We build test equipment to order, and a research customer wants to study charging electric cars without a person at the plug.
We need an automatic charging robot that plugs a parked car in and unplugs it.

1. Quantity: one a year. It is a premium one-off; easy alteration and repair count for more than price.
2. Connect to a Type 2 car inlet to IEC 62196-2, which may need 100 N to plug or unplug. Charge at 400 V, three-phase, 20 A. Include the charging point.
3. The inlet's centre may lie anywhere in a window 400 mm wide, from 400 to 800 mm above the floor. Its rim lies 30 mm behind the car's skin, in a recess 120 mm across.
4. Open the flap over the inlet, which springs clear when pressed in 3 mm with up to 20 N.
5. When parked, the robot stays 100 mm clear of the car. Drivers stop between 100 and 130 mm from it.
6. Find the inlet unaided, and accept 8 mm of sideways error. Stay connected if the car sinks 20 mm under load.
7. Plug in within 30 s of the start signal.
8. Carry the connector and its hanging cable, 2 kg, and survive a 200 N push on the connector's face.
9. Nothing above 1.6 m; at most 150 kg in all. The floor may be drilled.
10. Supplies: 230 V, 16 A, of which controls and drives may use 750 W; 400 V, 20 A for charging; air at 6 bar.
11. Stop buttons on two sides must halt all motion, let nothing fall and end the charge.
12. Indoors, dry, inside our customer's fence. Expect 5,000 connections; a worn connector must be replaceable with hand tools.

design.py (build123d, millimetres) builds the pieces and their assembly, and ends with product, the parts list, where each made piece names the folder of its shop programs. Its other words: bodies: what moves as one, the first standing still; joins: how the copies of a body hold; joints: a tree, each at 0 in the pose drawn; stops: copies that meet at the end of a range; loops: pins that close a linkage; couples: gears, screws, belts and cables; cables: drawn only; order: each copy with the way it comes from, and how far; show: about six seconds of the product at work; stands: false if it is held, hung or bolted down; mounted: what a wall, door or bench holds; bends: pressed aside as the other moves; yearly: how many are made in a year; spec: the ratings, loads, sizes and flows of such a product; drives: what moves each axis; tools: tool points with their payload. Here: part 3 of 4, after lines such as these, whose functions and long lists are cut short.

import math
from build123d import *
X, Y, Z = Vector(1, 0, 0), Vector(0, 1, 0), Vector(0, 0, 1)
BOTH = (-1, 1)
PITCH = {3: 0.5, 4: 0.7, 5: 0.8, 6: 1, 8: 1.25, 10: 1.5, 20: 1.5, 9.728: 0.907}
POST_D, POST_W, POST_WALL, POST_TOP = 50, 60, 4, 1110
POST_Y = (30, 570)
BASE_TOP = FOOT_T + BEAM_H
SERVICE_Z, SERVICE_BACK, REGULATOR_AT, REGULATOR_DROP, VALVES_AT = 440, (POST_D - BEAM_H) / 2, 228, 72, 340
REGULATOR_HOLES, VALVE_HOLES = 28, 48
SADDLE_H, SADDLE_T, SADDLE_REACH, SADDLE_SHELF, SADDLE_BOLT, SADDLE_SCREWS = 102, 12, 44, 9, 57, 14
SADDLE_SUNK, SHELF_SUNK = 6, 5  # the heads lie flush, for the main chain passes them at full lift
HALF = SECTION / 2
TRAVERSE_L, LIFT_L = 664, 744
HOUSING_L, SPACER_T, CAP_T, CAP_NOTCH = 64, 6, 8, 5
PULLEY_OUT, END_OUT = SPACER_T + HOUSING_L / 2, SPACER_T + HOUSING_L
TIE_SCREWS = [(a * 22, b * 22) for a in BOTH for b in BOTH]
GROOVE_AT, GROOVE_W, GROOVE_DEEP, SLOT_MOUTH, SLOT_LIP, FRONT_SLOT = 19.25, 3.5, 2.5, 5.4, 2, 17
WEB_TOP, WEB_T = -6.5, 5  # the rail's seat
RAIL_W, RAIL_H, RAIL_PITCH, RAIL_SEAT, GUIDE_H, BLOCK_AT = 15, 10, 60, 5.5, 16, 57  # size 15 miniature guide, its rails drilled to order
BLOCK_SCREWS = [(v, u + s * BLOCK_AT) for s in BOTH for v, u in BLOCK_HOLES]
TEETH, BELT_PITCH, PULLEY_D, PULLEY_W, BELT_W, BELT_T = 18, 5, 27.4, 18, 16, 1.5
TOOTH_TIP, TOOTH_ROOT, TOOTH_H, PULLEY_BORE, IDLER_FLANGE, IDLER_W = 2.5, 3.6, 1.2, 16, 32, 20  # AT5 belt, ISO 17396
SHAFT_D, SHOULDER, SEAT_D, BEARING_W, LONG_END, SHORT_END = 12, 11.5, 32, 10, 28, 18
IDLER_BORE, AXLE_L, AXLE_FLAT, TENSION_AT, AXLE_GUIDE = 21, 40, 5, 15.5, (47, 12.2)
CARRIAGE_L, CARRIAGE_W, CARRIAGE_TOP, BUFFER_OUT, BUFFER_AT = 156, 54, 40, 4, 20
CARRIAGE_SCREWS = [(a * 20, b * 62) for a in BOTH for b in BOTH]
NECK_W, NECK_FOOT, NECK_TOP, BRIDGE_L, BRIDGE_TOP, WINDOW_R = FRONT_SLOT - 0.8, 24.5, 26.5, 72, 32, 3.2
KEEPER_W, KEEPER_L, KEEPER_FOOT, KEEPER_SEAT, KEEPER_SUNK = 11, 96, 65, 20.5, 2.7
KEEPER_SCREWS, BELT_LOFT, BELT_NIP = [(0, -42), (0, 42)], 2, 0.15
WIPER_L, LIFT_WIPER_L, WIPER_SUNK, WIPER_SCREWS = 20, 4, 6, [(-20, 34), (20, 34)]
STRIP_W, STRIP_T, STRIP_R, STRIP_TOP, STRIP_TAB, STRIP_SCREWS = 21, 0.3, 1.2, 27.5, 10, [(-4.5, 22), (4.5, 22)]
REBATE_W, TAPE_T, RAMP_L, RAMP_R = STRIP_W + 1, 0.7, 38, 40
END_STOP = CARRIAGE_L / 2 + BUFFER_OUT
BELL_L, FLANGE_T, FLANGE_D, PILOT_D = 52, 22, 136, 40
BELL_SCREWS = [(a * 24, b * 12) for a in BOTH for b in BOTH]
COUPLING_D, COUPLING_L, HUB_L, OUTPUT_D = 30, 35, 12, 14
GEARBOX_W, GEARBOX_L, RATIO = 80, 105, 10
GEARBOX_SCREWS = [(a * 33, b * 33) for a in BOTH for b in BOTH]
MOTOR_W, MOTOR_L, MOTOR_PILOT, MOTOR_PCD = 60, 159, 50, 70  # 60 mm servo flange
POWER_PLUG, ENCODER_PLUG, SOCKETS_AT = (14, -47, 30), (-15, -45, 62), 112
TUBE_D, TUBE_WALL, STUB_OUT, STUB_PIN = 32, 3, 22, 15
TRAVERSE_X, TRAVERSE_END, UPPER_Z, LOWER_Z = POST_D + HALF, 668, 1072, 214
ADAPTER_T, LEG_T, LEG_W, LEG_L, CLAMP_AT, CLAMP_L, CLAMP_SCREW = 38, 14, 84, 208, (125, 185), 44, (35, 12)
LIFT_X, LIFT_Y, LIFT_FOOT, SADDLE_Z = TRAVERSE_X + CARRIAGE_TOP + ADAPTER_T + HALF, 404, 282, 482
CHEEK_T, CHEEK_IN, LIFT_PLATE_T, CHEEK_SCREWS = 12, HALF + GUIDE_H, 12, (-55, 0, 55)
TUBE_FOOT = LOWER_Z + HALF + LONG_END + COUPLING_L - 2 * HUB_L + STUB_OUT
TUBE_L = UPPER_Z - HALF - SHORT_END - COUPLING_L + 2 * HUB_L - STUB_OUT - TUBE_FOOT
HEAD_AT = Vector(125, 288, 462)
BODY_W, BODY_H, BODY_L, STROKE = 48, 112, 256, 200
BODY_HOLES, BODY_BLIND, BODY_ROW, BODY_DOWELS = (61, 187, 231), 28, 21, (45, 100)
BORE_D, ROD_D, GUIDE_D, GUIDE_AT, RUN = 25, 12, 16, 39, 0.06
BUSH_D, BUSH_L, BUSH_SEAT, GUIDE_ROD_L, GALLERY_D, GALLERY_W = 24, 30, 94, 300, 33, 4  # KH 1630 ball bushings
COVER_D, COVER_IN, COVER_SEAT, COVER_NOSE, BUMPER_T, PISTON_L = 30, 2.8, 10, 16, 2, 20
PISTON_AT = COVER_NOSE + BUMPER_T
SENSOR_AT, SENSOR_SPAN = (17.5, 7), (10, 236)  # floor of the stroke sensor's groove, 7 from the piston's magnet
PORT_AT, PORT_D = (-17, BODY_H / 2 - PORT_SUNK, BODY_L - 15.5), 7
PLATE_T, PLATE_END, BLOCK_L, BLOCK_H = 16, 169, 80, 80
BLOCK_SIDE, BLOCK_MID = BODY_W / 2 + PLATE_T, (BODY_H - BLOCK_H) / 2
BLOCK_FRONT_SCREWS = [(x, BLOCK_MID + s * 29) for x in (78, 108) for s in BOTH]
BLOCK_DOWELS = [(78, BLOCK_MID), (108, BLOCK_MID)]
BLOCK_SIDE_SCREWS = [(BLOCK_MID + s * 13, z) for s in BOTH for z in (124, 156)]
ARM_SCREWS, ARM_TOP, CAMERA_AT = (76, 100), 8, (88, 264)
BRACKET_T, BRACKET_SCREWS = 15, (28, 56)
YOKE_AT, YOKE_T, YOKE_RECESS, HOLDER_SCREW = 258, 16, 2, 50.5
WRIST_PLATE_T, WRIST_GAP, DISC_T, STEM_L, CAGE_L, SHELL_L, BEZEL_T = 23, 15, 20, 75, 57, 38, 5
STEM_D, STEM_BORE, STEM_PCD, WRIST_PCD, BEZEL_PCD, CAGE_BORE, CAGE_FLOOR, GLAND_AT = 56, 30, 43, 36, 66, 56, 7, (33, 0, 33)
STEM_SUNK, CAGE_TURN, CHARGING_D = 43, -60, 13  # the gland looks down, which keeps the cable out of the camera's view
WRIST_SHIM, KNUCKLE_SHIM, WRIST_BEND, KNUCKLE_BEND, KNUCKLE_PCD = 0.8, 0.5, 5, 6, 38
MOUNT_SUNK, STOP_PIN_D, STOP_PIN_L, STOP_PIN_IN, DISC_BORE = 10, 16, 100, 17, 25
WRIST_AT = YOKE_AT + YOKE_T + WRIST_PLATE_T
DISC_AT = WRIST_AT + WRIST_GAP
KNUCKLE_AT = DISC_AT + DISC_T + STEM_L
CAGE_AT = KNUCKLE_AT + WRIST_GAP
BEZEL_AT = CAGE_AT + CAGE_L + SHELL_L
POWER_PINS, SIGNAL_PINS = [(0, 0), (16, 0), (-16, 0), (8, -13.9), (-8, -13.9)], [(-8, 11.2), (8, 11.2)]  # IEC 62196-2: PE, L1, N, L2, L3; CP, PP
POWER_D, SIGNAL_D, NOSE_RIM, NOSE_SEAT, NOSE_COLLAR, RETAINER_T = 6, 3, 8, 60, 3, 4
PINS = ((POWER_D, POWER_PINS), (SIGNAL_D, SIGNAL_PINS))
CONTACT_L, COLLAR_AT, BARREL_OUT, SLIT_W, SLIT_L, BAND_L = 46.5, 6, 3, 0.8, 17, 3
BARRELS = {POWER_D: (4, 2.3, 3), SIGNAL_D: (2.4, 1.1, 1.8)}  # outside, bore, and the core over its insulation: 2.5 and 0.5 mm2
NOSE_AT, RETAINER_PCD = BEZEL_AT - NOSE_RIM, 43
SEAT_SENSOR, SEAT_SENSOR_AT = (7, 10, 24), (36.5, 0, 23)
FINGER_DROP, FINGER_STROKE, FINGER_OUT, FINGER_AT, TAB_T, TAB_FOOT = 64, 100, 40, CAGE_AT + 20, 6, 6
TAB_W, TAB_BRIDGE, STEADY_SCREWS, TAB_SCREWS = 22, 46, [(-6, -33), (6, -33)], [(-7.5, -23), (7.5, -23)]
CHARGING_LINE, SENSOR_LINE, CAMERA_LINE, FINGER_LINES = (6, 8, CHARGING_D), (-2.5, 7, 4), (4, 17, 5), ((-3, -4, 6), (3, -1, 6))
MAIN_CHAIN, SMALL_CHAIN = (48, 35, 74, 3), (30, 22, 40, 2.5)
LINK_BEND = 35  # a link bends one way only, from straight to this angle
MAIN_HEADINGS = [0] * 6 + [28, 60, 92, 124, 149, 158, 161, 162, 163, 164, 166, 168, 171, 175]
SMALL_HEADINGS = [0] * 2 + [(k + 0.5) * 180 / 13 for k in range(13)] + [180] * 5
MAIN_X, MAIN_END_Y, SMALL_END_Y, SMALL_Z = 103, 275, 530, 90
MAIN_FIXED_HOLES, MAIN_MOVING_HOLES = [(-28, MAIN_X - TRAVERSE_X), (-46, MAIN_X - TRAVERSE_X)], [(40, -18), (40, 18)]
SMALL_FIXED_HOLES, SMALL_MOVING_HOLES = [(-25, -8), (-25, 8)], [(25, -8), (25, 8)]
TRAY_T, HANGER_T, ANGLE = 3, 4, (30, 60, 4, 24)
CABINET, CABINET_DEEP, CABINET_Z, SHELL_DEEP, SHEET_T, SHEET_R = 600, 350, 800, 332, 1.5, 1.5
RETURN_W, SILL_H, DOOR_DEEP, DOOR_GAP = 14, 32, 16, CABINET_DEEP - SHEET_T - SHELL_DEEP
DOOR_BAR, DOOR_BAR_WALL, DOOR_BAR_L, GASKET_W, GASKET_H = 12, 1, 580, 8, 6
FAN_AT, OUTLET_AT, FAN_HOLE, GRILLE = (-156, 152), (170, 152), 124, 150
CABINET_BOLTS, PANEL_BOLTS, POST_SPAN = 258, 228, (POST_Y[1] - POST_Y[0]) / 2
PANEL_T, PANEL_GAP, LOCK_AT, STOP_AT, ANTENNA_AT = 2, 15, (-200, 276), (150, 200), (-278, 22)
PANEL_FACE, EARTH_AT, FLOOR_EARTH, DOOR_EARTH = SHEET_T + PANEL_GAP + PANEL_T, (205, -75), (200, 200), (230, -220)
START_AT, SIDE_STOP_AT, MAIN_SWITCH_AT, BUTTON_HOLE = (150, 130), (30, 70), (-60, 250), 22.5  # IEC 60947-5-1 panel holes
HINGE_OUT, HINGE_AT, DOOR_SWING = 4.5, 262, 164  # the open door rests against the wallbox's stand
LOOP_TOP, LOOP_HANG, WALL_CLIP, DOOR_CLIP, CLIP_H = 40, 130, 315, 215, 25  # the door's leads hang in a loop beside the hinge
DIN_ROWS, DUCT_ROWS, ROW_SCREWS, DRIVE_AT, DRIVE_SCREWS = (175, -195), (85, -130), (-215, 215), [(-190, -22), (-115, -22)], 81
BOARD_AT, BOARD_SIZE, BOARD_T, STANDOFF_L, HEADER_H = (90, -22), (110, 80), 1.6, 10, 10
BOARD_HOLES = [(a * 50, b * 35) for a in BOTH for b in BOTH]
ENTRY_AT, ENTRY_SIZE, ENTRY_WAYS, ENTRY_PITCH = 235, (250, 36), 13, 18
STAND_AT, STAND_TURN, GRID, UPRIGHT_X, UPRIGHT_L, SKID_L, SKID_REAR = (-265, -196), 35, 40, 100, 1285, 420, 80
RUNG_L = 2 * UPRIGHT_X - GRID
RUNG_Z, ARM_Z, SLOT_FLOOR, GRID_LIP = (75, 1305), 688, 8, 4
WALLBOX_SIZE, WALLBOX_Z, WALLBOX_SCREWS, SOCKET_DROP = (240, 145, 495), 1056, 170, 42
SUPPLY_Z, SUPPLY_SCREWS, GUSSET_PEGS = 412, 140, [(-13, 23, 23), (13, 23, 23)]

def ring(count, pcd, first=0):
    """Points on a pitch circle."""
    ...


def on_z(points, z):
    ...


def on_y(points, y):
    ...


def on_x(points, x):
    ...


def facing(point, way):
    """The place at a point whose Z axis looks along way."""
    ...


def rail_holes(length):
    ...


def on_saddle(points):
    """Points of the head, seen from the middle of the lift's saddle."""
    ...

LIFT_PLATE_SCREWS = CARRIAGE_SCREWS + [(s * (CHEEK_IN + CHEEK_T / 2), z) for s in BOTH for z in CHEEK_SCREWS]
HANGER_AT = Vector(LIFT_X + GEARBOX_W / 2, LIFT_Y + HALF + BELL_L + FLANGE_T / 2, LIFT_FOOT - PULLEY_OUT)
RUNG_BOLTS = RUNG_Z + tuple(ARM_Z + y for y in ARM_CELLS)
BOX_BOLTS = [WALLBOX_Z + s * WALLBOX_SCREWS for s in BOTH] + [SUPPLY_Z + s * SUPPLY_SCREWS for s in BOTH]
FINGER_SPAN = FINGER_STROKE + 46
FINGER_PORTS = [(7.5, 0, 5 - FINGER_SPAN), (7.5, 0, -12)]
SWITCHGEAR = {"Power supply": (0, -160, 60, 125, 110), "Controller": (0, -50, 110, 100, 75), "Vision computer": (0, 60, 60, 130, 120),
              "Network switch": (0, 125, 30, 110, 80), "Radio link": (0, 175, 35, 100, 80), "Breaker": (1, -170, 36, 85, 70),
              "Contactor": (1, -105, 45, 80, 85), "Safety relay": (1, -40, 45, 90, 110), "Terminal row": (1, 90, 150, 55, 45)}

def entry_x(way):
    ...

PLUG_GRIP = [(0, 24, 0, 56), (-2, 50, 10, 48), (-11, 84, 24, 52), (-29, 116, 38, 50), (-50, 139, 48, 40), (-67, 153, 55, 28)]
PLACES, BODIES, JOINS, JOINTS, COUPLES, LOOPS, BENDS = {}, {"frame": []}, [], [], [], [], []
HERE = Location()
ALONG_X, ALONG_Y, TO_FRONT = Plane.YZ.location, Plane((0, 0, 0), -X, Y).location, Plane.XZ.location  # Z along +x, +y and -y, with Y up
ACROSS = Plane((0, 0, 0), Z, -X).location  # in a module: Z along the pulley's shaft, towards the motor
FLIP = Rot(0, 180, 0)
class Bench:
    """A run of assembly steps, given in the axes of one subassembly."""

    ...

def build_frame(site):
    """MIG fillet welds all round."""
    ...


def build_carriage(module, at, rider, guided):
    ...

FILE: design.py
def build_module(module, kind, length, at, rider, shaft, shaft_kind):
    """One belt module with its carriage at a distance from the drive end; kind: Traverse or Lift."""
    profile = module.put(f"{kind} profile")
    if kind == "Traverse":
        module.put("Traverse rail", Pos(0, WEB_TOP, 0), Z, length)
        module.screws(3, 10, [(0, WEB_TOP + RAIL_SEAT, z) for z in rail_holes(length)], Y, travel=45)
        module.unit([("Slot nut M5", Pos(HALF - SLOT_LIP, 0, TRAVERSE_END - y + s * SADDLE_SCREWS) * ALONG_X) for y in POST_Y for s in BOTH], Z, length)
    else:
        module.unit([("Nut strip", Pos(s * (HALF - SLOT_LIP - 2), 0, 0) * Rot(0, 0, -90 * s)) for s in BOTH], Z, length)
    if module.name == "lower module":
        module.unit([("Slot nut M5", Pos(SLOT_LIP - HALF, 0, TRAVERSE_END - MAIN_PIVOTS[0].Y + along) * FLIP * ALONG_X) for along, _ in MAIN_FIXED_HOLES], Z, length)
    else:
        flank, way = (HERE, X) if kind == "Traverse" else (FLIP, -X)
        for z in (END_STOP + 5, length - END_STOP - 5):
            module.put("Limit switch", Pos(0, GROOVE_AT, z) * flank * Pos(HALF - GROOVE_DEEP, 0, 0), way, clamp=profile)
    for s in BOTH:
        module.put(f"{kind} magnet tape", Pos(s * (REBATE_W + FRONT_SLOT) / 4, STRIP_TOP - STRIP_T - TAPE_T / 2, 0), Y, 20, glue=profile)
    module.carriage = build_carriage(module, at, rider, kind == "Traverse")

    drive_end, idler_end = FLIP, Pos(0, 0, length)
    module.put("Spacer", drive_end, -Z, 80)
    housing = module.put("Drive housing", drive_end * Pos(0, 0, SPACER_T), -Z, 80)
    axis = Pos(0, 0, -PULLEY_OUT) * ACROSS
    spindle = module.aside("spindle", axis, shaft)
    module.shaft = spindle.put(shaft_kind)
    spindle.put("Key 5", Pos(0, PULLEY_BORE / 2 - 3, 0), Y, 20, press=module.shaft)
    module.pulley = spindle.put("Drive pulley", HERE, Z, 80, press=module.shaft)
    module.take(spindle, -X, 90)
    for side, way in ((axis, -X), (axis * FLIP, X)):
        seat = side * Pos(0, 0, SHOULDER)
        inner, outer = module.unit([("Drive bearing inner", seat, shaft), ("Drive bearing outer", seat)], way)
        JOINS.extend([[inner, module.shaft, "press"], [outer, housing, "press"]])
        module.put("Circlip 32", seat * Pos(0, 0, BEARING_W), way, snap=housing)
    for z in [HALF + LONG_END - 7] + [7 - HALF - SHORT_END] * (shaft_kind == "Through shaft"):
        module.put("Key 4", axis * Pos(0, SHAFT_D / 2 - 2.5, z), Y, 20, shaft, press=module.shaft)  # a P9 transition fit, trapped by the coupling's hub

    idler = module.aside("idler", Pos(0, 0, length + PULLEY_OUT) * ACROSS)
    axle = idler.put("Idler axle")
    wheel = idler.put("Idler pulley", body=idler.name)
    for side, way in ((HERE, Z), (FLIP, -Z)):
        inner, outer = idler.unit([("Idler bearing inner", side * Pos(0, 0, 3)), ("Idler bearing outer", side * Pos(0, 0, 3), idler.name)], way)
        JOINS.extend([[inner, axle, "press"], [outer, wheel, "press"]])
    idler.joint(idler.name, "hinge", idler.name, (0, 0, 0), Z)
    module.put("Spacer", idler_end, Z, 80)
    module.put("Idler housing", idler_end * Pos(0, 0, SPACER_T), Z, 80)
    module.take(idler, Z)
    # The belt is fed round both pulleys from the open ends, with the idler slack; the keeper goes in once both its ends are seen to lie in their grooves
    module.belt = module.put(f"{kind} belt", way="threaded")
    COUPLES.append({"follows": idler.name, "drive": shaft, "between": [wheel, module.pulley], "belt": module.belt})
    keeper = module.put("Belt keeper", Pos(0, 0, at), Y, body=rider)
    module.screws(3, 8, [(x, NECK_TOP - KEEPER_SUNK, at + z) for x, z in KEEPER_SCREWS], Y, rider)
    riders = [module.carriage, module.put("Strip slider", Pos(0, 0, at), Y, body=rider, press=keeper)]
    strip = module.put(f"{kind} strip", HERE, Y)
    for cap, end, way, face in (("Drive cap", drive_end, -Z, 0), ("Idler cap", idler_end, Z, length)):
        module.put(cap, end * Pos(0, 0, END_OUT), way)
        module.screws(4, 80, on_z(TIE_SCREWS, face + way.Z * (END_OUT + CAP_T - CAP_NOTCH)), way)
        module.screws(3, 12, on_z(STRIP_SCREWS, face + way.Z * (END_OUT + CAP_T - 3)), way)
    module.screws(4, 45, [(s * TENSION_AT, 0, length + END_OUT + CAP_T - 4) for s in BOTH], Z)
    piece, screw, grip = ("Wiper cap", 20, WIPER_L - WIPER_SUNK) if kind == "Traverse" else ("Lift wiper", 10, LIFT_WIPER_L)
    for side, way in ((HERE, Z), (FLIP, -Z)):
        riders.append(module.put(piece, Pos(0, 0, at) * side * Pos(0, 0, CARRIAGE_L / 2), Y, body=rider))
        module.screws(3, screw, on_z(WIPER_SCREWS, at + way.Z * (CARRIAGE_L / 2 + grip)), way, rider)
    BENDS.extend([strip, other] for other in riders)


def fit_coupling(bench, place, way, shaft, hub="Coupling hub 14"):
    """Jaw coupling with clamp hubs, the keyed one on the pulley's shaft first."""
    return bench.unit([("Coupling hub 12", place, shaft), ("Coupling spider", place, shaft), (hub, place * Pos(0, 0, COUPLING_L) * FLIP, shaft)], way, 70)[::2]


def build_drive(module, kind, flange, turn):
    """Coupling, gearbox and servo on a module's drive housing."""
    name = kind.lower()
    shaft, rotor = f"{name} shaft", f"{name} rotor"
    drive = module.aside("drive", Pos(-HALF, 0, -PULLEY_OUT) * ACROSS)
    drive.put("Coupling housing")
    hubs = fit_coupling(drive, Pos(0, 0, LONG_END - HUB_L), Z, shaft)
    drive.put(flange, Pos(0, 0, BELL_L))
    face = BELL_L + FLANGE_T
    drive.screws(4, 70, on_z(BELL_SCREWS, face - 13), Z)
    _, carrier, sun = drive.unit([(f"{kind} gearbox", Pos(0, 0, face)), ("Planet carrier", Pos(0, 0, face), shaft), ("Sun gear", Pos(0, 0, face), rotor)], Z)
    drive.screws(6, 20, on_z(GEARBOX_SCREWS, face + 8), Z, travel=125)
    motor = Pos(0, 0, face + GEARBOX_L) * Rot(0, 0, turn)
    parts = [(f"{kind} motor", motor), (f"{kind} rotor", motor, rotor), (f"{kind} stator", motor * Pos(0, 0, 20)), (f"{kind} encoder", motor * Pos(0, 0, 126))]
    _, spindle, *_ = drive.unit(parts + [("Lift brake", motor * Pos(0, 0, 80))] * (kind == "Lift"), Z)
    for x, y in ring(4, MOTOR_PCD, 45):
        drive.put("Screw M5x20", Pos(x, y, face + GEARBOX_L + 10), [Z * 25, (x, y, 0)])
    for plug, (x, y, _) in (("Power plug", POWER_PLUG), ("Encoder plug", ENCODER_PLUG)):
        drive.put(plug, motor * Pos(x, y, 0), [Z * -12, (Y * -50).rotate(Axis.Z, turn)])
    JOINS.extend([[hubs[0], module.shaft, "clamp"], [hubs[1], carrier, "clamp"], [sun, spindle, "clamp"]])
    for body in (shaft, rotor):
        drive.joint(body, "hinge", body, (0, 0, -HALF if body == shaft else face + GEARBOX_L), Z)
    per_mm = 360 / (TEETH * BELT_PITCH) * (1 if kind == "Traverse" else -1)
    COUPLES.insert(0, {"follows": shaft, "drive": name, "ratio": per_mm, "between": [module.pulley, module.carriage], "belt": module.belt})
    COUPLES.append({"follows": rotor, "drive": shaft, "ratio": RATIO, "between": [sun, carrier], "unit": True})
    drive.motor = drive.aside("motor", motor)
    return drive


def build_traverse(site):
    lower, upper = (Bench(name, Plane((TRAVERSE_X, TRAVERSE_END, z), -Z, -Y).location) for name, z in (("lower module", LOWER_Z), ("upper module", UPPER_Z)))
    shaft = Bench("synchronising shaft", Pos(TRAVERSE_X, TRAVERSE_END + PULLEY_OUT, TUBE_FOOT) * Rot(0, 0, -90), "traverse shaft")
    tube = shaft.put("Shaft tube")
    for module, shaft_kind, end, way in ((lower, "Drive shaft", FLIP, -Z), (upper, "Through shaft", Pos(0, 0, TUBE_L), Z)):
        build_module(module, "Traverse", TRAVERSE_L, TRAVERSE_END - LIFT_Y, "gantry", shaft.body, shaft_kind)
        stub = shaft.put("Shaft stub", end, way, glue=tube)
        shaft.put("Cross pin", end * facing((-TUBE_D / 2, 0, -STUB_PIN), X), X, press=[stub, tube])
        hubs = fit_coupling(shaft, end * Pos(0, 0, STUB_OUT - HUB_L + COUPLING_L) * FLIP, way, shaft.body, "Phasing hub")
        JOINS.extend([[hubs[0], module.shaft, "clamp"], [hubs[1], stub, "clamp"]])
    site.take(lower, X)
    site.take(shaft, [Z * 20, X * 80])
    site.take(upper, [Z * 20, X * 80])
    site.screws(5, 10, [(TRAVERSE_X, y + s * SADDLE_SCREWS, z - HALF - SADDLE_SHELF + SHELF_SUNK) for y in POST_Y for s in BOTH for z in (LOWER_Z, UPPER_Z)], -Z)
    drive = build_drive(upper, "Traverse", "Motor flange", 0)
    site.steps += drive.steps
    for module, turn in ((lower, FLIP), (upper, HERE)):
        seat = module.aside("adapter", Pos(0, CARRIAGE_TOP, TRAVERSE_END - LIFT_Y) * turn, "gantry")
        seat.put("Adapter", HERE, Y)
        seat.screws(5, 40, on_y(CARRIAGE_SCREWS, ADAPTER_T - 8), Y)
        site.steps += seat.steps
    return drive.motor


def build_lift(site):
    module = Bench("lift module", Plane((LIFT_X, LIFT_Y, LIFT_FOOT), -Y, Z).location, "gantry")
    at = SADDLE_Z - LIFT_FOOT
    build_module(module, "Lift", LIFT_L, at, "head", "lift shaft", "Drive shaft")
    drive = build_drive(module, "Lift", "Lift flange", -90)
    module.steps += drive.steps
    site.take(module, X)
    lift = module.aside("guides")
    for s, side in zip(BOTH, (FLIP, HERE)):
        for z in [UPPER_Z - a - LIFT_FOOT for a in CLAMP_AT] + [LOWER_Z + a - LIFT_FOOT for a in CLAMP_AT]:
            lift.put("Profile clamp", Pos(s * CLAMP_SCREW[0], -HALF, z) * side, X * s, 20)
            lift.screws(4, 16, [(s * CLAMP_SCREW[0], 6 - HALF, z + a * CLAMP_SCREW[1]) for a in BOTH], Y)
        flank = Pos(s * HALF, 0, 0) * Rot(0, 0, -90 * s)
        lift.put("Lift rail", flank, X * s)
        lift.screws(3, 12, [(s * (HALF + RAIL_SEAT), 0, z) for z in rail_holes(LIFT_L)], X * s)
        for a in BOTH:
            lift.put("Runner block", flank * Pos(0, 0, at + a * BLOCK_AT), Z, LIFT_L, "head")
        lift.put("Cheek", Pos(s * CHEEK_IN, 0, at) * side, X * s, body="head")
        lift.screws(3, 10, [(s * (CHEEK_IN + CHEEK_T - 5.5), y, at + z) for y, z in BLOCK_SCREWS], X * s, "head")
    plate = lift.put("Lift plate", Pos(0, CARRIAGE_TOP, at), Y, body="head")
    front = CARRIAGE_TOP + LIFT_PLATE_T
    lift.screws(5, 16, [(x, front - 5.5, at + z) for x, z in LIFT_PLATE_SCREWS], Y, "head")
    lift.dowels([(x, front, at + z) for x, z in on_saddle(BLOCK_DOWELS)], Y, plate, "head")
    site.steps += lift.steps
    return drive.motor

def build_cylinder(head):
    body = head.put("Cylinder body")
    for s in BOTH:
        for z in (BODY_L - BUSH_SEAT, BODY_L - BUSH_L):
            head.put("Guide bush", Pos(0, s * GUIDE_AT, z), Z, 80, press=body)
    ram = head.aside("piston", Pos(0, 0, PISTON_AT), "ram")
    piston = ram.put("Piston")
    ram.put("Piston rod", Pos(0, 0, PISTON_L))
    ram.put("Magnet band", Pos(0, 0, 2), "wound", glue=piston)
    ram.put("Piston seal", Pos(0, 0, PISTON_L / 2), -Z)
    ram.put("Wear band", Pos(0, 0, 14), "opened")
    head.take(ram, Z, BODY_L)
    covers = []
    for name, end, way in (("End cover", HERE, -Z), ("Rod cover", Pos(0, 0, BODY_L) * FLIP, Z)):
        bench = head.aside(name.lower(), end)
        covers.append(bench.put(name))
        bench.put("Cover seal", Pos(0, 0, 6.5))
        if name == "Rod cover":
            bench.put("Rod seal", Pos(0, 0, 11.1))
        bench.put("Bumper", Pos(0, 0, COVER_NOSE), glue=covers[-1])
        clip = Pos(0, 0, COVER_IN - 1.2)
        if name == "End cover":  # the cover turns freely in the body, so its elbow is tightened on the bench, over the loose circlip
            bench.put("Circlip 32", clip, -Z, snap=body)
            bench.put("Air elbow", Plane((0, 0, COVER_IN), -X, -Z).location, -Z)
        head.take(bench, way)
        if name == "Rod cover":
            head.put("Circlip 32", end * clip, way, snap=body)
    head.put("Air elbow", Plane(PORT_AT, -Z, Y).location, Y)
    head.put("Stroke sensor", Pos(*SENSOR_AT), X, clamp=body)
    head.unit([("Guide rod", Pos(0, s * GUIDE_AT, YOKE_AT + YOKE_RECESS - GUIDE_ROD_L), "ram") for s in BOTH], Z, GUIDE_ROD_L + 10)
    front = YOKE_AT + YOKE_T
    head.put("Yoke", Pos(0, 0, YOKE_AT), body="ram")
    head.screws(8, 20, [(0, s * GUIDE_AT, front - 8.5) for s in BOTH], Z, "ram")
    head.screws(6, 20, [(0, 0, front - 7)], Z, "ram")
    plate = head.put("Wrist plate", Pos(0, 0, front), body="ram")
    head.screws(4, 25, on_z(ring(3, WRIST_PCD, 30), WRIST_AT - 5), Z, "ram")
    head.put("Stop pin", Pos(0, 0, WRIST_AT - STOP_PIN_IN), body="ram", press=plate)  # the stem's bore meets it at the end of the wrist's bend
    for x, y in ring(3, STEM_PCD, 90):
        if y < 0:
            head.put("Mount shim", Pos(x, y, WRIST_AT), Z, STOP_PIN_L, "ram")
        head.unit([("Wrist mount", Pos(x, y, WRIST_AT + WRIST_SHIM * (y < 0)), "ram"), ("Mount plate", Pos(x, y, WRIST_AT), "stem")], Z, STOP_PIN_L + 20)
    head.dowels([(BODY_W / 2, 0, z) for z in BODY_DOWELS], X, body)


def build_stem(head):
    stem = head.aside("stem", body="stem")
    disc = stem.aside("disc", Pos(0, 0, DISC_AT))
    disc.put("Wrist disc")
    disc.put("Finger steady", HERE, -Z)
    disc.screws(3, 12, on_z(STEADY_SCREWS, -TAB_T), -Z)
    stem.take(disc, Z, STOP_PIN_L)
    stem.screws(6, 16, on_z(ring(3, STEM_PCD, 90), DISC_AT + DISC_T - MOUNT_SUNK), Z)
    stem.put("Stem", Pos(0, 0, DISC_AT + DISC_T), Z, STEM_L)
    stem.screws(4, 40, on_z(ring(3, STEM_PCD, 30), KNUCKLE_AT - STEM_SUNK), Z, travel=110)
    finger = head.finger = stem.aside("finger", Pos(0, -FINGER_DROP, FINGER_AT))
    finger.put("Finger tab", Pos(0, FINGER_DROP, KNUCKLE_AT - FINGER_AT))
    finger.unit([("Finger barrel", HERE), ("Finger switch", HERE), ("Finger rod", HERE, "finger")], -Z, 110)
    finger.put("Finger nut", Pos(0, 0, TAB_FOOT), Z, 100)
    stem.take(finger, Z, 160)
    stem.screws(3, 12, on_z(TAB_SCREWS, KNUCKLE_AT + TAB_T), Z)
    for port, outlet in zip(FINGER_PORTS, (-Y, -Z)):
        stem.put("Small elbow", Pos(0, -FINGER_DROP, FINGER_AT) * Plane(port, outlet, X).location, X)
    for x, y in ring(3, KNUCKLE_PCD, 90):
        if y < 0:
            stem.put("Knuckle shim", Pos(x, y, KNUCKLE_AT))
        stem.unit([("Knuckle mount", Pos(x, y, KNUCKLE_AT + KNUCKLE_SHIM * (y < 0))), ("Knuckle plate", Pos(x, y, KNUCKLE_AT), "plug")], Z)
    head.steps += stem.steps


def build_connector(head):
    """Gland, O-rings and sealing washers shut the wiring room."""
    plug = head.aside("connector", body="plug")
    cage = head.cage = plug.aside("cage", Pos(0, 0, CAGE_AT) * Rot(0, 0, CAGE_TURN))
    cage.put("Holder cage", HERE, Z, 100)
    bolts = ring(3, KNUCKLE_PCD, 90 - CAGE_TURN)
    cage.unit([("Sealing washer", Pos(x, y, CAGE_FLOOR)) for x, y in bolts], Z, 70)
    cage.screws(4, 12, on_z(bolts, CAGE_FLOOR + 1), Z, travel=70)
    head.lug = cage.earth(Pos(0, 0, CAGE_FLOOR) * Rot(0, 0, 90))
    cage.put("Gland", facing(GLAND_AT, X), X)
    plug.steps += cage.steps
    shell = head.shell = plug.aside("shell", Pos(0, 0, CAGE_AT + CAGE_L))
    shell.put("Holder shell")
    shell.put("Shell seal", Pos(0, 0, -3.9), -Z)
    shell.put("Seat sensor", Pos(*SEAT_SENSOR_AT), X)
    shell.screws(3, 12, [X * SEAT_SENSOR[0] + SEAT_SENSOR_AT], X)
    plug.take(shell, Z)
    insert = plug.aside("insert", Pos(0, 0, NOSE_AT))
    insert.put("Connector nose")
    insert.put("Nose seal", Pos(0, 0, 4.1), -Z)
    for kind, points in (("Power", POWER_PINS), ("Signal", SIGNAL_PINS)):
        for k, (x, y) in enumerate(points):
            socket = insert.aside(f"{kind.lower()} {k + 1}", Pos(x, y, 0))
            socket.put(f"{kind} contact")
            socket.put(f"{kind} seal", Pos(0, 0, 10.8))
            insert.take(socket, -Z, 60)
    retainer = insert.put("Contact retainer", Pos(0, 0, -RETAINER_T), -Z)
    insert.put("Coding resistor", Pos(SIGNAL_PINS[1][0], 2, -RETAINER_T), -Z, glue=retainer)
    insert.screws(3, 12, on_z(ring(3, RETAINER_PCD, 30), -RETAINER_T), -Z)
    plug.take(insert, Z)
    plug.put("Bezel", Pos(0, 0, BEZEL_AT))
    plug.screws(3, 50, on_z(ring(4, BEZEL_PCD, 45), BEZEL_AT + BEZEL_T), Z)
    head.steps += plug.steps


def build_head(site):
    head = Bench("head", Pos(HEAD_AT) * ALONG_X, "head")
    build_cylinder(head)
    build_stem(head)
    build_connector(head)
    head.put("Cable holder", Pos(0, HOLDER_SCREW - 2, YOKE_AT + YOKE_T), Y, body="ram")
    head.screws(4, 40, [(0, HOLDER_SCREW, YOKE_AT + YOKE_T + 32)], Z, "ram")
    head.put("Head plate", HERE, X)
    for length, z in ((20, BODY_BLIND), (55, BODY_HOLES[0])):
        head.screws(8, length, [(BLOCK_SIDE - 9, s * BODY_ROW, z) for s in BOTH], X)
    head.put("Head block", HERE, X)
    head.screws(6, 50, on_x(BLOCK_SIDE_SCREWS, BLOCK_SIDE + BLOCK_L - 42), X, travel=100)
    head.put("Chain bracket", Pos(0, BODY_H / 2, 0), Y)
    head.screws(5, 20, [(BLOCK_SIDE - PLATE_T / 2, BODY_H / 2 + BRACKET_T - 5.5, z) for z in BRACKET_SCREWS], Y)
    site.take(head, X, 200)
    front = head.aside("front")
    front.screws(6, 60, on_z(BLOCK_FRONT_SCREWS, PLATE_END - 8.5), Z)
    front.put("Camera arm")
    front.screws(5, 16, [(x, BLOCK_MID, PLATE_END + 8) for x in ARM_SCREWS], Z)
    camera = Pos(CAMERA_AT[0], ARM_TOP, CAMERA_AT[1])
    front.put("Camera", camera, Y)
    front.screws(3, 16, [(x, ARM_TOP - 10, CAMERA_AT[1]) for x in ARM_SCREWS], -Y)
    front.put("Lens", camera * Pos(-8, 30, 24))
    site.steps += front.steps
    return head


def build_ties(site, head):
    """Cable ties on the hanging loop. Gives their places, with Z along the lines."""
    for piece, body, at, turn in (("Loop tie", "head", (-76, -150, 82), (80, -22, 0)), ("Loop tie", "head", (-88, -235, 135), (0, 0, 0)),
                                  ("Ram tie", "ram", (-62, -170, 225), (-50, 14, 0)), ("Wrist tie", "ram", (-51, -30, 287), (-73, 0, 0))):
        tie = head.aside("tie", Pos(*at) * Rot(*turn), body)
        site.put(piece, tie.frame, "tied", body=body)
        yield tie


def chain_pivots(last, pitch, headings, axis):
    """The pivots of a chain that starts towards -y and curls about the axis."""
    pivots = [last]
    for heading in reversed(headings):
        pivots.insert(0, pivots[0] + (Y * pitch).rotate(Axis((0, 0, 0), axis), heading))
    return pivots


MAIN_TOP = HEAD_AT.Z + BODY_H / 2 + BRACKET_T + MAIN_CHAIN[1] / 2
MAIN_RISE = MAIN_TOP - (LOWER_Z + HALF + TRAY_T + MAIN_CHAIN[1] / 2)
MAIN_HEADINGS.append(180 - math.degrees(math.asin(MAIN_RISE / MAIN_CHAIN[0] - sum(math.sin(math.radians(a)) for a in MAIN_HEADINGS))))
MAIN_PIVOTS = chain_pivots(Vector(MAIN_X, MAIN_END_Y, MAIN_TOP), MAIN_CHAIN[0], MAIN_HEADINGS, -X)
SMALL_PIVOTS = chain_pivots(Vector(HANGER_AT.X + HANGER_T + SMALL_CHAIN[1] / 2, SMALL_END_Y, SMALL_Z), SMALL_CHAIN[0], SMALL_HEADINGS, Z)


def build_chain(site, kind, size, pivots, headings, axis, rider, fixings):
    """Each link is a body on a hinge; the last closes a loop with the rider. Gives the places that its lines pass."""
    def place(pivot, heading):
        return Plane(pivot, (-Y).rotate(Axis((0, 0, 0), axis), heading), axis).location
    fixed, moving = Bench("fixed end", place(pivots[0], 0)), Bench("moving end", place(pivots[-1], 180), rider)
    for end, way, (screw, length, points) in zip((fixed, moving), (Y, -Y), fixings):
        end.put(f"{kind} {end.name}", HERE, way, 40)
        end.screws(screw, length, on_y(points, way.Y * (size[3] - size[1] / 2)), way)
        site.steps += end.steps
    links = [fixed]
    for k, (pivot, heading, before) in enumerate(zip(pivots, headings, [0] + headings)):
        name, bend = f"{kind.lower()} link {k + 1}", heading - before
        # The side plates spring over the pins and pegs. The stops at straight carry the free run
        site.put(f"{kind} link", place(pivot, heading), "opened", body=name)
        JOINTS.append({"name": name, "type": "hinge", "on": links[-1].body, "moves": name, "at": pivot, "axis": axis, "range": [-bend, LINK_BEND - bend], "limp": True})
        links.append(Bench(name, place(pivot, heading) * Pos(size[0] / 2, 0, 0), name))
    LOOPS.append({"between": [links[-1].body, rider], "at": pivots[-1], "axis": axis})
    return [fixed.aside("mouth", Pos(-size[0] - 7, 0, 0))] + links[1:] + [moving.aside("mouth", Pos(size[0] + 7, 0, 0))]


def build_services(site):
    """Regulator and valves hang behind the rail, clear of the head."""
    for piece, at, span, drop in (("Filter regulator", REGULATOR_AT, REGULATOR_HOLES, REGULATOR_DROP), ("Valve block", VALVES_AT, VALVE_HOLES, 0)):
        unit = site.aside(piece, Pos(SERVICE_BACK, POST_Y[0] + POST_W / 2 + at, SERVICE_Z - drop) * Rot(0, 0, 180))
        unit.rivet_nuts(5, [(0, s * span, drop) for s in BOTH], X, site.rail)
        unit.put(piece, HERE, X)
        unit.screws(5, 12, [(3, s * span, drop) for s in BOTH], X)
        site.steps += unit.steps
        yield unit


def build_chains(site):
    site.put("Chain tray", Plane((MAIN_X, MAIN_PIVOTS[0].Y, LOWER_Z + HALF), -Y, -X).location, Z, 40)
    site.put("Chain hanger", Pos(HANGER_AT) * ALONG_X, X, body="gantry")
    site.screws(4, 12, [HANGER_AT + (HANGER_T, 0, s * 15) for s in BOTH], X, "gantry")
    return (build_chain(site, "Main", MAIN_CHAIN, MAIN_PIVOTS, MAIN_HEADINGS, -X, "head", ((5, 12, MAIN_FIXED_HOLES), (5, 16, MAIN_MOVING_HOLES))),
            build_chain(site, "Small", SMALL_CHAIN, SMALL_PIVOTS, SMALL_HEADINGS, Z, "gantry", ((4, 8, SMALL_FIXED_HOLES), (4, 8, SMALL_MOVING_HOLES))))


def build_cabinet(site):
    """The case is TIG welded shut along its seams, corners and bend reliefs."""
    half = CABINET / 2
    case = Bench("cabinet", Plane((0, sum(POST_Y) / 2, CABINET_Z), -Y, -X).location)
    shell = case.put("Cabinet shell")
    lids = {}
    for s, name in zip(BOTH, ("floor", "roof")):
        lid = case.aside(name)
        lids[name] = lid.put(f"Cabinet {name}", Pos(0, s * half, 0) * Rot(0, 0, 90 + 90 * s), weld=shell)
        lid.put("Clinch nut", Pos(LOCK_AT[0], s * LOCK_AT[1], SHELL_DEEP - SHEET_T) * FLIP, -Z, SHELL_DEEP + 10, press=lids[name])
        if name == "floor":
            case.floor_lug = lid.earth(facing((FLOOR_EARTH[0], SHEET_T - half, FLOOR_EARTH[1]), Y), lids[name])
        case.take(lid, Y * s)
    hinges = [Pos(half, s * HINGE_AT, SHELL_DEEP + 1) for s in BOTH]
    for hinge in hinges:
        case.put("Hinge pin leaf", hinge, X, weld=shell)
    site.take(case, -X)

    inside = case.aside("inside")
    inside.screws(8, 12, [(a * POST_SPAN, b * CABINET_BOLTS, SHEET_T) for a in BOTH for b in BOTH], Z)
    bolts = [(a * POST_SPAN, b * PANEL_BOLTS) for a in BOTH for b in BOTH]
    inside.unit([("Panel spacer", Pos(x, y, SHEET_T)) for x, y in bolts], Z)
    panel = case.aside("panel", Pos(0, 0, PANEL_FACE))
    plate = panel.put("Mounting panel", Pos(0, 0, -PANEL_T))
    posts = [(BOARD_AT[0] + x, BOARD_AT[1] + y) for x, y in BOARD_HOLES]
    for x, y in posts:
        panel.put("Standoff", Pos(x, y, -PANEL_T), -Z, press=plate)
    panel.put("Interface board", Pos(*BOARD_AT, STANDOFF_L - PANEL_T))
    panel.screws(3, 8, on_z(posts, STANDOFF_L - PANEL_T + BOARD_T), Z)
    seats = [(x, y, z) for x in ROW_SCREWS for rows, z in ((DIN_ROWS, 1), (DUCT_ROWS, 2)) for y in rows] + [(x, y + s * DRIVE_SCREWS, 3) for x, y in DRIVE_AT for s in BOTH]
    for x, y, _ in seats:
        panel.put("Clinch nut", Pos(x, y, -PANEL_T) * FLIP, -Z, press=plate)
    rails = [panel.put("DIN rail", Pos(0, y, 0)) for y in DIN_ROWS]
    panel.unit([("Wiring duct", Pos(0, y, 0)) for y in DUCT_ROWS] + [("Servo drive", Pos(x, y, 0)) for x, y in DRIVE_AT], Z)
    panel.screws(4, 8, seats, Z)
    case.panel_lug = panel.earth(Pos(*EARTH_AT))
    panel.put("Earth nut", Pos(*EARTH_AT, -PANEL_T) * FLIP, -Z)
    for name, (row, x, *_) in SWITCHGEAR.items():
        panel.put(name, Pos(x, DIN_ROWS[row], 7.5), X, CABINET, clamp=rails[row])  # its sprung clip also lets it on and off from the front
    inside.take(panel, Z, CABINET_DEEP)
    inside.screws(8, 30, on_z(bolts, PANEL_FACE), Z)
    inside.put("Filter fan", Plane((half, *FAN_AT), -Z, X).location, X, 80, clamp=shell)
    inside.put("Outlet filter", Plane((-half, *OUTLET_AT), Z, -X).location, -X, clamp=shell)
    inside.put("Entry grommet", Pos(0, -half, ENTRY_AT), -Y, press=lids["floor"])
    inside.put("Antenna", facing((ANTENNA_AT[0], half, ANTENNA_AT[1]), Y), Y)
    inside.put("Antenna nut", facing((ANTENNA_AT[0], half - SHEET_T, ANTENNA_AT[1]), -Y), [Y * -40, Z * CABINET_DEEP])
    for piece, at in (("Stop button", SIDE_STOP_AT), ("Main switch", MAIN_SWITCH_AT)):
        inside.put(piece, facing((-half, *at), -X), -X)
        inside.put("Stop button nut", facing((SHEET_T - half, *at), X), [X * 45, Z * CABINET_DEEP])
    wall_clip, door_clip = Plane((half - SHEET_T, LOOP_TOP, WALL_CLIP), Z, -X).location, Pos(DOOR_CLIP, LOOP_TOP, CABINET_DEEP - SHEET_T) * FLIP
    inside.put("Cable clip", wall_clip, [X * -30, Z * 60], glue=shell)
    door = case.door = case.aside("door", body="door")
    leaf = door.put("Cabinet door", Pos(0, 0, CABINET_DEEP))
    for hinge in hinges:
        door.put("Hinge socket leaf", hinge, X, weld=leaf)
    for s in BOTH:
        door.put("Door sleeve", Pos(LOCK_AT[0], s * LOCK_AT[1], SHELL_DEEP), -Z, weld=leaf)
    start = Plane(((DOOR_BAR - DOOR_BAR_L) / 2, DOOR_BAR_L / 2, CABINET_DEEP - SHEET_T - DOOR_BAR / 2), Y, X).location
    bars = [door.put("Door bar", Rot(0, 0, turn) * start, -Z, weld=leaf) for turn in range(0, 360, 90)]
    door.put("Door gasket", Pos(0, 0, SHELL_DEEP + (DOOR_GAP - DOOR_BAR) / 2), -Z, glue=bars[0])  # it sticks to all four bars
    for piece, at in (("Stop button", STOP_AT), ("Start button", START_AT)):
        door.put(piece, Pos(*at, CABINET_DEEP))
        door.put("Stop button nut", Pos(*at, CABINET_DEEP - SHEET_T) * FLIP, -Z)
    case.door_lug = door.earth(Pos(*DOOR_EARTH, CABINET_DEEP - SHEET_T) * FLIP, leaf)
    door.put("Cable clip", door_clip, -Z, glue=leaf)
    case.clips = case.aside("clip", wall_clip), door.aside("clip", door_clip)
    inside.take(door, [Y * 16, Z * 60])
    undone = {"lower door screw": 40 * 360, "upper door screw": 40 * 360}
    for s, (name, turn) in zip(BOTH, undone.items()):
        seat = (LOCK_AT[0], s * LOCK_AT[1], CABINET_DEEP)
        inside.screws(4, 25, [seat], Z, name)
        case.joint(name, "screw", name, seat, Z, pitch=PITCH[4], range=[0, turn], comes_out=True)
    case.joint("door", "hinge", "door", hinges[0].position + X * HINGE_OUT, Y, range=[0, DOOR_SWING], after=undone)
    site.steps += inside.steps
    return case


def build_wallbox(site):
    stand = Bench("wallbox stand", Pos(*STAND_AT, 0) * Rot(0, 0, STAND_TURN))
    half = GRID / 2
    uprights = [stand.put("Stand upright", Pos(s * UPRIGHT_X, 0, GRID)) for s in BOTH]
    for piece, z in [("Stand rung", z) for z in RUNG_Z] + [("Stand arm", ARM_Z)]:
        stand.put(piece, Pos(-RUNG_L / 2, 0, z) * ALONG_X, -Y)
    for s, upright in zip(BOTH, uprights):
        x = s * UPRIGHT_X
        stand.screws(8, 45, [(x + s * SLOT_FLOOR, 0, z) for z in RUNG_BOLTS], X * s)
        stand.put("Stand skid", Pos(x, SKID_REAR, half) * TO_FRONT, -Z)
        stand.screws(8, 45, [(x, 0, half - SLOT_FLOOR)], -Z)
        corners = ((GRID, 1), (ARM_Z - GRID, -1), (ARM_Z + GRID, 1))
        stand.unit([("Slot nut M6", Pos(x, 4 - half, z + up * 24) * TO_FRONT) for z, up in corners], Z, UPRIGHT_L)
        arm = stand.put("Stand arm", Pos(x, -half, ARM_Z) * TO_FRONT, -Y)
        for z, up in corners:
            corner = Pos(x, -half, z) * (Rot(0, 0, 180) if up > 0 else Rot(180, 0, 0))
            stand.put("Slot nut M6", corner * Pos(0, 24, -4), -Y, SKID_L)
            gusset = stand.put("Gusset", corner, -Y)
            stand.screws(6, 16, [(x, -half - 24, z + up * 6)], Z * up)
            stand.screws(6, 16, [(x, -half - 6, z + up * 24)], -Y)
            stand.put("Gusset cover", corner, [(0, -6, up * 6), Y * -RUNG_L], press=gusset)
        stand.put("Arm cap", Pos(x, -half - RUNG_L, ARM_Z) * TO_FRONT, -Y, press=arm)
        stand.put("Upright cap", Pos(x, 0, GRID + UPRIGHT_L), press=upright)
    wall = Pos(0, -half, WALLBOX_Z)
    outlet = wall * Pos(0, 3 - WALLBOX_SIZE[1], -SOCKET_DROP) * TO_FRONT
    *_, socket = stand.unit([("Wallbox housing", wall), ("Wallbox cover", wall), ("Wallbox socket", outlet)], -Y)
    stand.unit([("Supply box", Pos(0, -half, SUPPLY_Z)), ("Reset button", Pos(62, -half - 90, SUPPLY_Z - 140) * TO_FRONT)], -Y)
    stand.screws(6, 40, [(s * UPRIGHT_X, SLOT_FLOOR, z) for s in BOTH for z in BOX_BOLTS], Y)
    stand.plug = stand.aside("plug", outlet * Pos(0, -6, 0))
    stand.put("Charging plug", outlet * Pos(0, -6, 0), -Y, 140, press=socket)  # held by its contacts and the socket's locking pin
    site.take(stand, stand.way(-Y))
    return stand


SITE = Bench("site")
TRAVERSE_RANGE = [TRAVERSE_END - TRAVERSE_L + END_STOP - LIFT_Y, TRAVERSE_END - END_STOP - LIFT_Y]
LIFT_RANGE = [LIFT_FOOT + END_STOP - SADDLE_Z, LIFT_FOOT + LIFT_L - END_STOP - SADDLE_Z]
JOINTS += [
    {"name": "traverse", "type": "slide", "on": "frame", "moves": "gantry", "at": [TRAVERSE_X, LIFT_Y, UPPER_Z], "axis": Y, "range": TRAVERSE_RANGE},
    {"name": "lift", "type": "slide", "on": "gantry", "moves": "head", "at": [LIFT_X, LIFT_Y, SADDLE_Z], "axis": Z, "range": LIFT_RANGE},
    {"name": "insert", "type": "slide", "on": "head", "moves": "ram", "at": HEAD_AT + X * BODY_L, "axis": X, "range": [0, STROKE]},
    # Wrist and knuckle have no balls: they flex on their rubber mounts, about the middle of each set
    {"name": "wrist", "type": "ball", "on": "ram", "moves": "stem", "at": HEAD_AT + X * (WRIST_AT + WRIST_GAP / 2), "axis": X,
     "range": {"tilt": [-WRIST_BEND, WRIST_BEND], "lean": [-WRIST_BEND, WRIST_BEND], "turn": [-3, 3]}, "holds_by": ["Wrist mount-2", "Mount plate-2"]},
    {"name": "knuckle", "type": "ball", "on": "stem", "moves": "plug", "at": HEAD_AT + X * (KNUCKLE_AT + WRIST_GAP / 2), "axis": X,
     "range": {"tilt": [-KNUCKLE_BEND, KNUCKLE_BEND], "lean": [-KNUCKLE_BEND, KNUCKLE_BEND], "turn": [-3, 3]}, "holds_by": ["Knuckle mount-2", "Knuckle plate-2"]},
    {"name": "flap finger", "type": "slide", "on": "stem", "moves": "finger", "at": HEAD_AT + (FINGER_AT, 0, -FINGER_DROP), "axis": X, "range": [0, FINGER_STROKE]},
]
build_frame(SITE)
REGULATOR, VALVES = build_services(SITE)
TRAVERSE_MOTOR = build_traverse(SITE)
LIFT_MOTOR = build_lift(SITE)
HEAD = build_head(SITE)
MAIN_RUN, SMALL_RUN = build_chains(SITE)
CASE = build_cabinet(SITE)
STAND = build_wallbox(SITE)
TIES = list(build_ties(SITE, HEAD))


# ---- Cables and air tubes

ORANGE, GREEN, BLUE, WHITE, SLATE, JET, YELLOW = (f"{c} rubber" for c in ("#f4661f", "#3f9a4a", "#3d9be0", "#e3e0d6", "#77797a", "black", "#e2c62a"))
RAM, STEM, PLUG = (HEAD.aside(body, body=body) for body in ("ram", "stem", "plug"))
GANTRY = SITE.aside("gantry", body="gantry")


def lead(d, finish, *stations):
    """A line through stations (bench, point, way); without a way it heads from the station before to the one after."""
    points = [bench.point(at) for bench, at, *_ in stations]
    through = []
    for k, (bench, _, *way) in enumerate(stations):
        heading = bench.way(way[0]) if way else (points[k] - points[k - 1]).normalized() + (points[k + 1] - points[k]).normalized()
        through.append([bench.body, points[k], heading.normalized()])
    return {"d": d, "finish": finish, "through": through}


def lane(run, across):
    return [(link, (0, 0, across), X) for link in run]


def terminal(name, x=0, y=0, way=Z):
    """A terminal on the front of a unit in the cabinet."""
    if name in SWITCHGEAR:
        row, at, _, _, depth = SWITCHGEAR[name]
        return CASE, (at + x, DIN_ROWS[row] + y, PANEL_FACE + 7.5 + depth), way
    (at, up), depth = {"drive 1": (DRIVE_AT[0], 160), "drive 2": (DRIVE_AT[1], 160), "board": (BOARD_AT, STANDOFF_L - PANEL_T + BOARD_T + HEADER_H)}[name]
    return CASE, (at + x, up + y, PANEL_FACE + depth), way


def wire(d, finish, start, end, height=200):
    a, b = terminal(*start), terminal(*end, way=-Z)
    return lead(d, finish, a, (CASE, (*a[1][:2], height), Z), (CASE, ((a[1][0] + b[1][0]) / 2, (a[1][1] + b[1][1]) / 2, height + 35)), (CASE, (*b[1][:2], height), -Z), b)


def entry(way):
    return [(CASE, (entry_x(way), y - CABINET / 2, ENTRY_AT), -Y) for y in (15, -15)]


def outgoing(way, *source):
    """From a terminal down through a way of the entry grommet."""
    return [terminal(*source)] + entry(way)


def to_main_chain(way, across, *source):
    y = sum(POST_Y) / 2 - entry_x(way)
    return outgoing(way, *source) + [(SITE, (-120, y, 320)), (SITE, (30, y, 285), X)] + lane(MAIN_RUN, across)


def from_valve(valve, across):
    port = Vector(7, 30 - 20 * valve, -35)
    y = VALVES.point(port).Y
    return [(VALVES, port, -Z), (SITE, (35, y - 50, 275)), (SITE, (MAIN_X - across, y - 150, 254), -Y)] + lane(MAIN_RUN, across)


def through_tie(tie, line):
    return tie, (line[0], -line[1], 0), Z


def behind_head(across):
    return HEAD, (85, 40, MAIN_X - across - HEAD_AT.X), -Y


def hanging_loop(across, line, ties=2):
    """Down behind the cylinder, forward of the main chain's lower run, and round the loop that gives the stroke its slack."""
    side, out, _ = line
    return [behind_head(across), (HEAD, (70, -29, MAIN_X - across - HEAD_AT.X + 13)), (HEAD, (side + 41, -65, 42 - out)), (HEAD, (side - 20, -85, 66 - out)),
            *[through_tie(tie, line) for tie in TIES[:ties]]]


def coil(turns=5, radius=43, pitch=CHARGING_D):
    stations = []
    for k in range(1, 4 * turns + 2):
        a = math.radians(90 - 90 * k)
        stations.append((STEM, (radius * math.cos(a), radius * math.sin(a), DISC_AT + DISC_T + 6 + pitch * k / 4), (math.sin(a), -math.cos(a), pitch / (2 * math.pi * radius))))
    return stations[:-1]


def traverse_motor_lead(d, finish, way, plug, y, *source):
    return lead(d, finish, *outgoing(way, *source), (SITE, (-150, 540, 400 + d * 4)), (SITE, (-30, y - 20, 560), Z), (SITE, (-2, y, 1150)), (TRAVERSE_MOTOR, Vector(plug) + Z * 10, Z))


def lift_motor_lead(d, finish, way, across, *source):
    return [d, finish, *outgoing(way, *source), (SITE, (-200, 470, 190 + across)), (SITE, (-65, 528, SMALL_Z + across), X), *lane(SMALL_RUN, across)]


def floor_lead(d, offset):
    """The site's supplies come over the floor from the car's side."""
    return [(SITE, (385, 548 + offset, d / 2), (-1, 0.5, 0)), (SITE, (300, 572 + offset, d / 2)), (SITE, (185, 560 + offset, d / 2)),
            (SITE, (115, 480 + offset, d / 2)), (SITE, (55, 470 + offset, 25)), (SITE, (-5, 400 + offset, BASE_TOP + 10)), (SITE, (-70, 370 + offset, BASE_TOP + 14))]


def to_wallbox(d, way, x, *source):
    """Over the floor and up behind the stand, into the wallbox's back."""
    return lead(d, JET, *outgoing(way, *source), (SITE, (-240, 290 + x, 200)), (SITE, (x - 215, 110, 62)), (SITE, (x - 250, -10, 58)), (STAND, (x, 45, 150), Z),
                (STAND, (x, 35, ARM_Z + 80), Z), (STAND, (x, -GRID / 2, WALLBOX_Z - 190), -Y))


def in_side_wall(at, up=0, way=-X):
    return CASE, (40 - CABINET / 2, at[0] + up, at[1]), way


def to_door(d, finish, side, button, *source):
    """Down through the clip on the wall, round the loop that gives the door its swing, and up through the clip on the door."""
    wall, door = CASE.clips
    x, y = button
    return lead(d, finish, terminal(*source), (CASE, (100, 4 * side - 130, 220)), (wall, (-110, 4 * side, CLIP_H + 20)), (wall, (-45, 60 + side, CLIP_H), X),
                (wall, (side, 10, CLIP_H), -Y), (wall, (side, -10, CLIP_H), -Y), (wall, (side, 30 - LOOP_HANG, CLIP_H), -Y), (wall, (side + 4, -LOOP_HANG, CLIP_H + 30), Z),
                (door, (-side, 30 - LOOP_HANG, CLIP_H - side), Y), (door, (-side, -10, CLIP_H), Y), (door, (-side, 10, CLIP_H), Y),
                (CASE.door, (x + 30, y - 15, CABINET_DEEP - 80)), (CASE.door, (x, y, CABINET_DEEP - 40), Z))


def into_contact(pin):
    return [(PLUG, (*pin, NOSE_AT - BARREL_OUT + z), Z) for z in (-9, 1.5)]


def on_lug(lug, way=-Z):
    return lug, (12, 0, 10.6), way


EARTH = "#9fbf2a rubber"
CORES = (EARTH, "#6b4326 rubber", "#2d62b8 rubber", JET, SLATE, "red rubber")  # PE, L1, N, L2, L3, CP
VALVE_SPLIT = (CASE, (BOARD_AT[0] + 10, BOARD_AT[1] - 32, 85), Z)
SENSOR_SPLIT = (TIES[-1], (SENSOR_LINE[0], -SENSOR_LINE[1], 15), Z)
CABLES = [
    lead(CHARGING_D, ORANGE, (STAND.plug, (0, *PLUG_GRIP[-1][:2]), Z.rotate(Axis.X, PLUG_GRIP[-1][2])), (STAND, (0, -328, 800)), (STAND, (0, -240, 630)), (STAND, (20, -90, 615)),
         (STAND, (50, 30, 615)), (STAND, (150, 60, 565)), (STAND, (188, 50, 420)), (STAND, (170, 70, 200)), (SITE, (-150, 40, 90)), (SITE, (-60, 180, 170)),
         (SITE, (40, 245, 264), X), *lane(MAIN_RUN, -8), *hanging_loop(-8, CHARGING_LINE, 4), (RAM, (-44, 32, 314)), (RAM, (0, 66, 323), (1, 0, 0.2)), *coil(),
         (STEM, (72, 18, CAGE_AT + 2)), (HEAD.cage, (87, 73, 24), X - Y), (HEAD.cage, (87, 13, GLAND_AT[2]), -X - Y), *[(HEAD.cage, (x, 0, GLAND_AT[2]), -X) for x in (56, 26)]),
    *[lead(d, colour, (HEAD.cage, (27, 0, GLAND_AT[2]), -X), *into_contact(pin)) for pin, colour, d in zip(POWER_PINS + SIGNAL_PINS, CORES, [BARRELS[pin][2] for pin, points in PINS for _ in points])],
    lead(3, EARTH, (HEAD.cage, (27, 0, GLAND_AT[2]), -X), on_lug(HEAD.lug)),
    lead(0.8, JET, (PLUG, (SIGNAL_PINS[1][0], 5, NOSE_AT - RETAINER_T - 3), -Z), *into_contact(SIGNAL_PINS[1])),
    lead(0.8, JET, (PLUG, (SIGNAL_PINS[1][0], -1, NOSE_AT - RETAINER_T - 3), -Z), on_lug(HEAD.lug)),
    lead(18, "#d9532f rubber", (STAND, (20, -80, SUPPLY_Z + 174), Z), (STAND, (25, -80, WALLBOX_Z - 240), Z)),
    traverse_motor_lead(10, ORANGE, 0, POWER_PLUG, 664, "drive 1", -8, -55),
    traverse_motor_lead(7, GREEN, 1, ENCODER_PLUG, 682, "drive 1", 8, -20),
    lead(*lift_motor_lead(10, ORANGE, 2, 8, "drive 2", -8, -55), (GANTRY, (205, 604, 146), (-0.5, -0.2, 0.8)), (LIFT_MOTOR, Vector(POWER_PLUG) + Z * 10, Z)),
    lead(*lift_motor_lead(7, GREEN, 3, -4, "drive 2", 8, -20), (GANTRY, (220, 620, 142), (-0.35, 0, 1)), (LIFT_MOTOR, Vector(ENCODER_PLUG) + Z * 10, Z)),
    lead(*lift_motor_lead(3, JET, 4, -12, "Controller", -40, -25), (GANTRY, (250, 600, 180), Z), (GANTRY, (240, 480, 246)), (GANTRY, (208, 440, 284)),
         *[(GANTRY, (LIFT_X + GROOVE_AT, LIFT_Y + HALF - 1, LIFT_FOOT + z), Z) for z in (40, END_STOP - 9)]),  # below the saddle's lowest place, then up the groove
    lead(6, BLUE, *from_valve(0, 26), (HEAD, (80, 50, -50), -Y), (HEAD, (20, 30, -50), -X), (HEAD, (-60, 35, -45)), (HEAD, (-75, 8, -20)), (HEAD, (-40, 0, COVER_IN - 11), X), (HEAD, (-12, 0, COVER_IN - 11), X)),
    lead(6, JET, *from_valve(3, -27), (HEAD, (62, 92, 22), Z), (HEAD, (30, 88, 70)), (HEAD, (PORT_AT[0], PORT_AT[1] + 11, 200), Z), (HEAD, (PORT_AT[0], PORT_AT[1] + 11, PORT_AT[2] - 12), Z)),
    lead(6, BLUE, *from_valve(1, 17), *hanging_loop(17, FINGER_LINES[0]), (RAM, (-40, -200, 255)), *[(HEAD.finger, (15.5, y, FINGER_PORTS[0][2]), Y) for y in (-30, -8)]),
    lead(6, BLUE, *from_valve(2, 3), *hanging_loop(3, FINGER_LINES[1], 3), (RAM, (-20, -82, 262)), (RAM, (36, -FINGER_DROP, 295), Z), *[(HEAD.finger, (15.5, 0, z), Z) for z in (-70, -20)]),
    lead(5, WHITE, *to_main_chain(10, -19, "Network switch", 0, -25), *hanging_loop(-19, CAMERA_LINE), (HEAD, (-40, -175, 235)), (HEAD, (-33, -30, 275)), (HEAD, (-36, 75, 232)), (HEAD, (15, 100, 180)), (HEAD, (55, 62, 190)),
         (HEAD, (CAMERA_AT[0] - 26, ARM_TOP + 45, CAMERA_AT[1] - 56), Z)),
    lead(5, JET, *to_main_chain(9, 10.5, "Controller", 40, -25), behind_head(10.5)),
    lead(3, JET, behind_head(10.5), (HEAD, (45, 10, -28)), *[(HEAD, (SENSOR_AT[0] + 3, SENSOR_AT[1], z), Z) for z in (-5, SENSOR_SPAN[0])]),
    lead(4, JET, *hanging_loop(10.5, SENSOR_LINE, 4), SENSOR_SPLIT),
    lead(2.5, JET, SENSOR_SPLIT, (RAM, (-40, 52, 300)), (RAM, (8, 82, 320)), (RAM, (45, 80, 360)), (STEM, (60, 66, 427)), (PLUG, (55, 50, 463)),
         (HEAD.shell, Vector(SEAT_SENSOR_AT) + (SEAT_SENSOR[0] / 2, SEAT_SENSOR[1] / 2, -8), -Y)),
    lead(2, JET, SENSOR_SPLIT, (RAM, (-36, 48, 290)), (RAM, (0, 62, 290), X), (RAM, (48, 0, 296), -Y), (STEM, (30, -76, 330)),
         (HEAD.finger, (8.5, -2.5, 42 - FINGER_SPAN), Y)),
    lead(2, JET, *[(GANTRY, (LIFT_X + GROOVE_AT, LIFT_Y + HALF - 1, LIFT_FOOT + z), Z) for z in (END_STOP + 19, LIFT_L - END_STOP - 19)]),
    lead(2, JET, *[(SITE, (TRAVERSE_X + GROOVE_AT, TRAVERSE_END - z, UPPER_Z - HALF + 1), -Y) for z in (END_STOP + 19, TRAVERSE_L - END_STOP - 19)]),
    lead(2, JET, *outgoing(5, "Controller", 0, -25), (SITE, (-120, 500, 455)), (SITE, (-10, 608, 485), X), (SITE, (25, 608, 540), Z), (SITE, (25, 608, 1015), Z),
         (SITE, (TRAVERSE_X, 622, UPPER_Z - HALF - 5), X), *[(SITE, (TRAVERSE_X + GROOVE_AT, TRAVERSE_END - END_STOP + y, UPPER_Z - HALF + 1.2), -Y) for y in (22, 9)]),
    lead(6, BLUE, *floor_lead(6, -10), (SITE, (-70, 160, 200)), (REGULATOR, (24, 90, -50), Z), (REGULATOR, (24, 21, 0), -Y)),
    lead(6, BLUE, (REGULATOR, (24, -21, 0), -Y), (VALVES, (7, 40, -25), -Y)),

    lead(8, WHITE, *floor_lead(8, 0), (SITE, (-200, 320, 200)), *[(CASE, (entry_x(6), y - CABINET / 2, ENTRY_AT), Y) for y in (-15, 15)], terminal("Terminal row", -65, -8, -Z)),
    lead(CHARGING_D, SLATE, *floor_lead(CHARGING_D, 12), (SITE, (-200, 200, 66)), (SITE, (-270, 20, 66)), (STAND, (-20, 10, 130), -Y), (STAND, (-20, -60, SUPPLY_Z - 182), Z)),
    wire(6, JET, ("Breaker", 8, 20), ("Contactor", 0, -18), 115),
    wire(6, JET, ("Breaker", -8, 20), ("Power supply", -15, -40), 185),
    wire(6, JET, ("Contactor", -10, 18), ("drive 1", 0, 55), 185),
    wire(6, JET, ("Contactor", 10, 18), ("drive 2", 0, 55), 185),
    lead(6, JET, terminal("Terminal row", -55, -8), (CASE, (-80, -130, 240)), in_side_wall(MAIN_SWITCH_AT, 4)),
    lead(6, JET, in_side_wall(MAIN_SWITCH_AT, -4, X), (CASE, (-180, -170, 220)), terminal("Breaker", 0, -20, -Z)),
    lead(3, EARTH, terminal("Terminal row", -65, -2), (CASE, (120, -120, 110)), on_lug(CASE.panel_lug)),
    lead(3, EARTH, terminal("Terminal row", -60, -2), (CASE, (150, -220, 150)), on_lug(CASE.floor_lug)),
    lead(3, EARTH, on_lug(CASE.floor_lug, Z), (CASE, (215, -150, 205), Y), (CASE, (225, -105, 245), Z), (CASE, (225, -160, 285), -Y), on_lug(CASE.door_lug)),  # its bow gives the door its swing
    wire(4, "red rubber", ("Power supply", 15, 40), ("Terminal row", -50, 8), 250),
    *[wire(4, "red rubber", ("Terminal row", 14 * k - 35, 8), (name, 0, 25), 160) for k, name in enumerate(("Safety relay", "Controller", "Vision computer", "Network switch", "Radio link"))],
    *[wire(5, GREEN, ("Network switch", 0, 12 - 8 * k), (name, 0, 0), 185) for k, name in enumerate(("Controller", "Vision computer", "Radio link", "drive 2"))],
    wire(5, GREEN, ("drive 2", 0, 25), ("drive 1", 0, 25), 182),
    wire(3, BLUE, ("Safety relay", -10, 0), ("Contactor", 0, 0), 140),
    wire(3, BLUE, ("Contactor", 12, -8), ("Safety relay", -15, -10), 150),
    *[wire(4, YELLOW, ("Safety relay", -15, y), (drive, -10, 0), 210) for y, drive in ((12, "drive 1"), (25, "drive 2"))],
    wire(3, BLUE, ("Safety relay", 15, 25), ("Controller", -20, -25), 200),
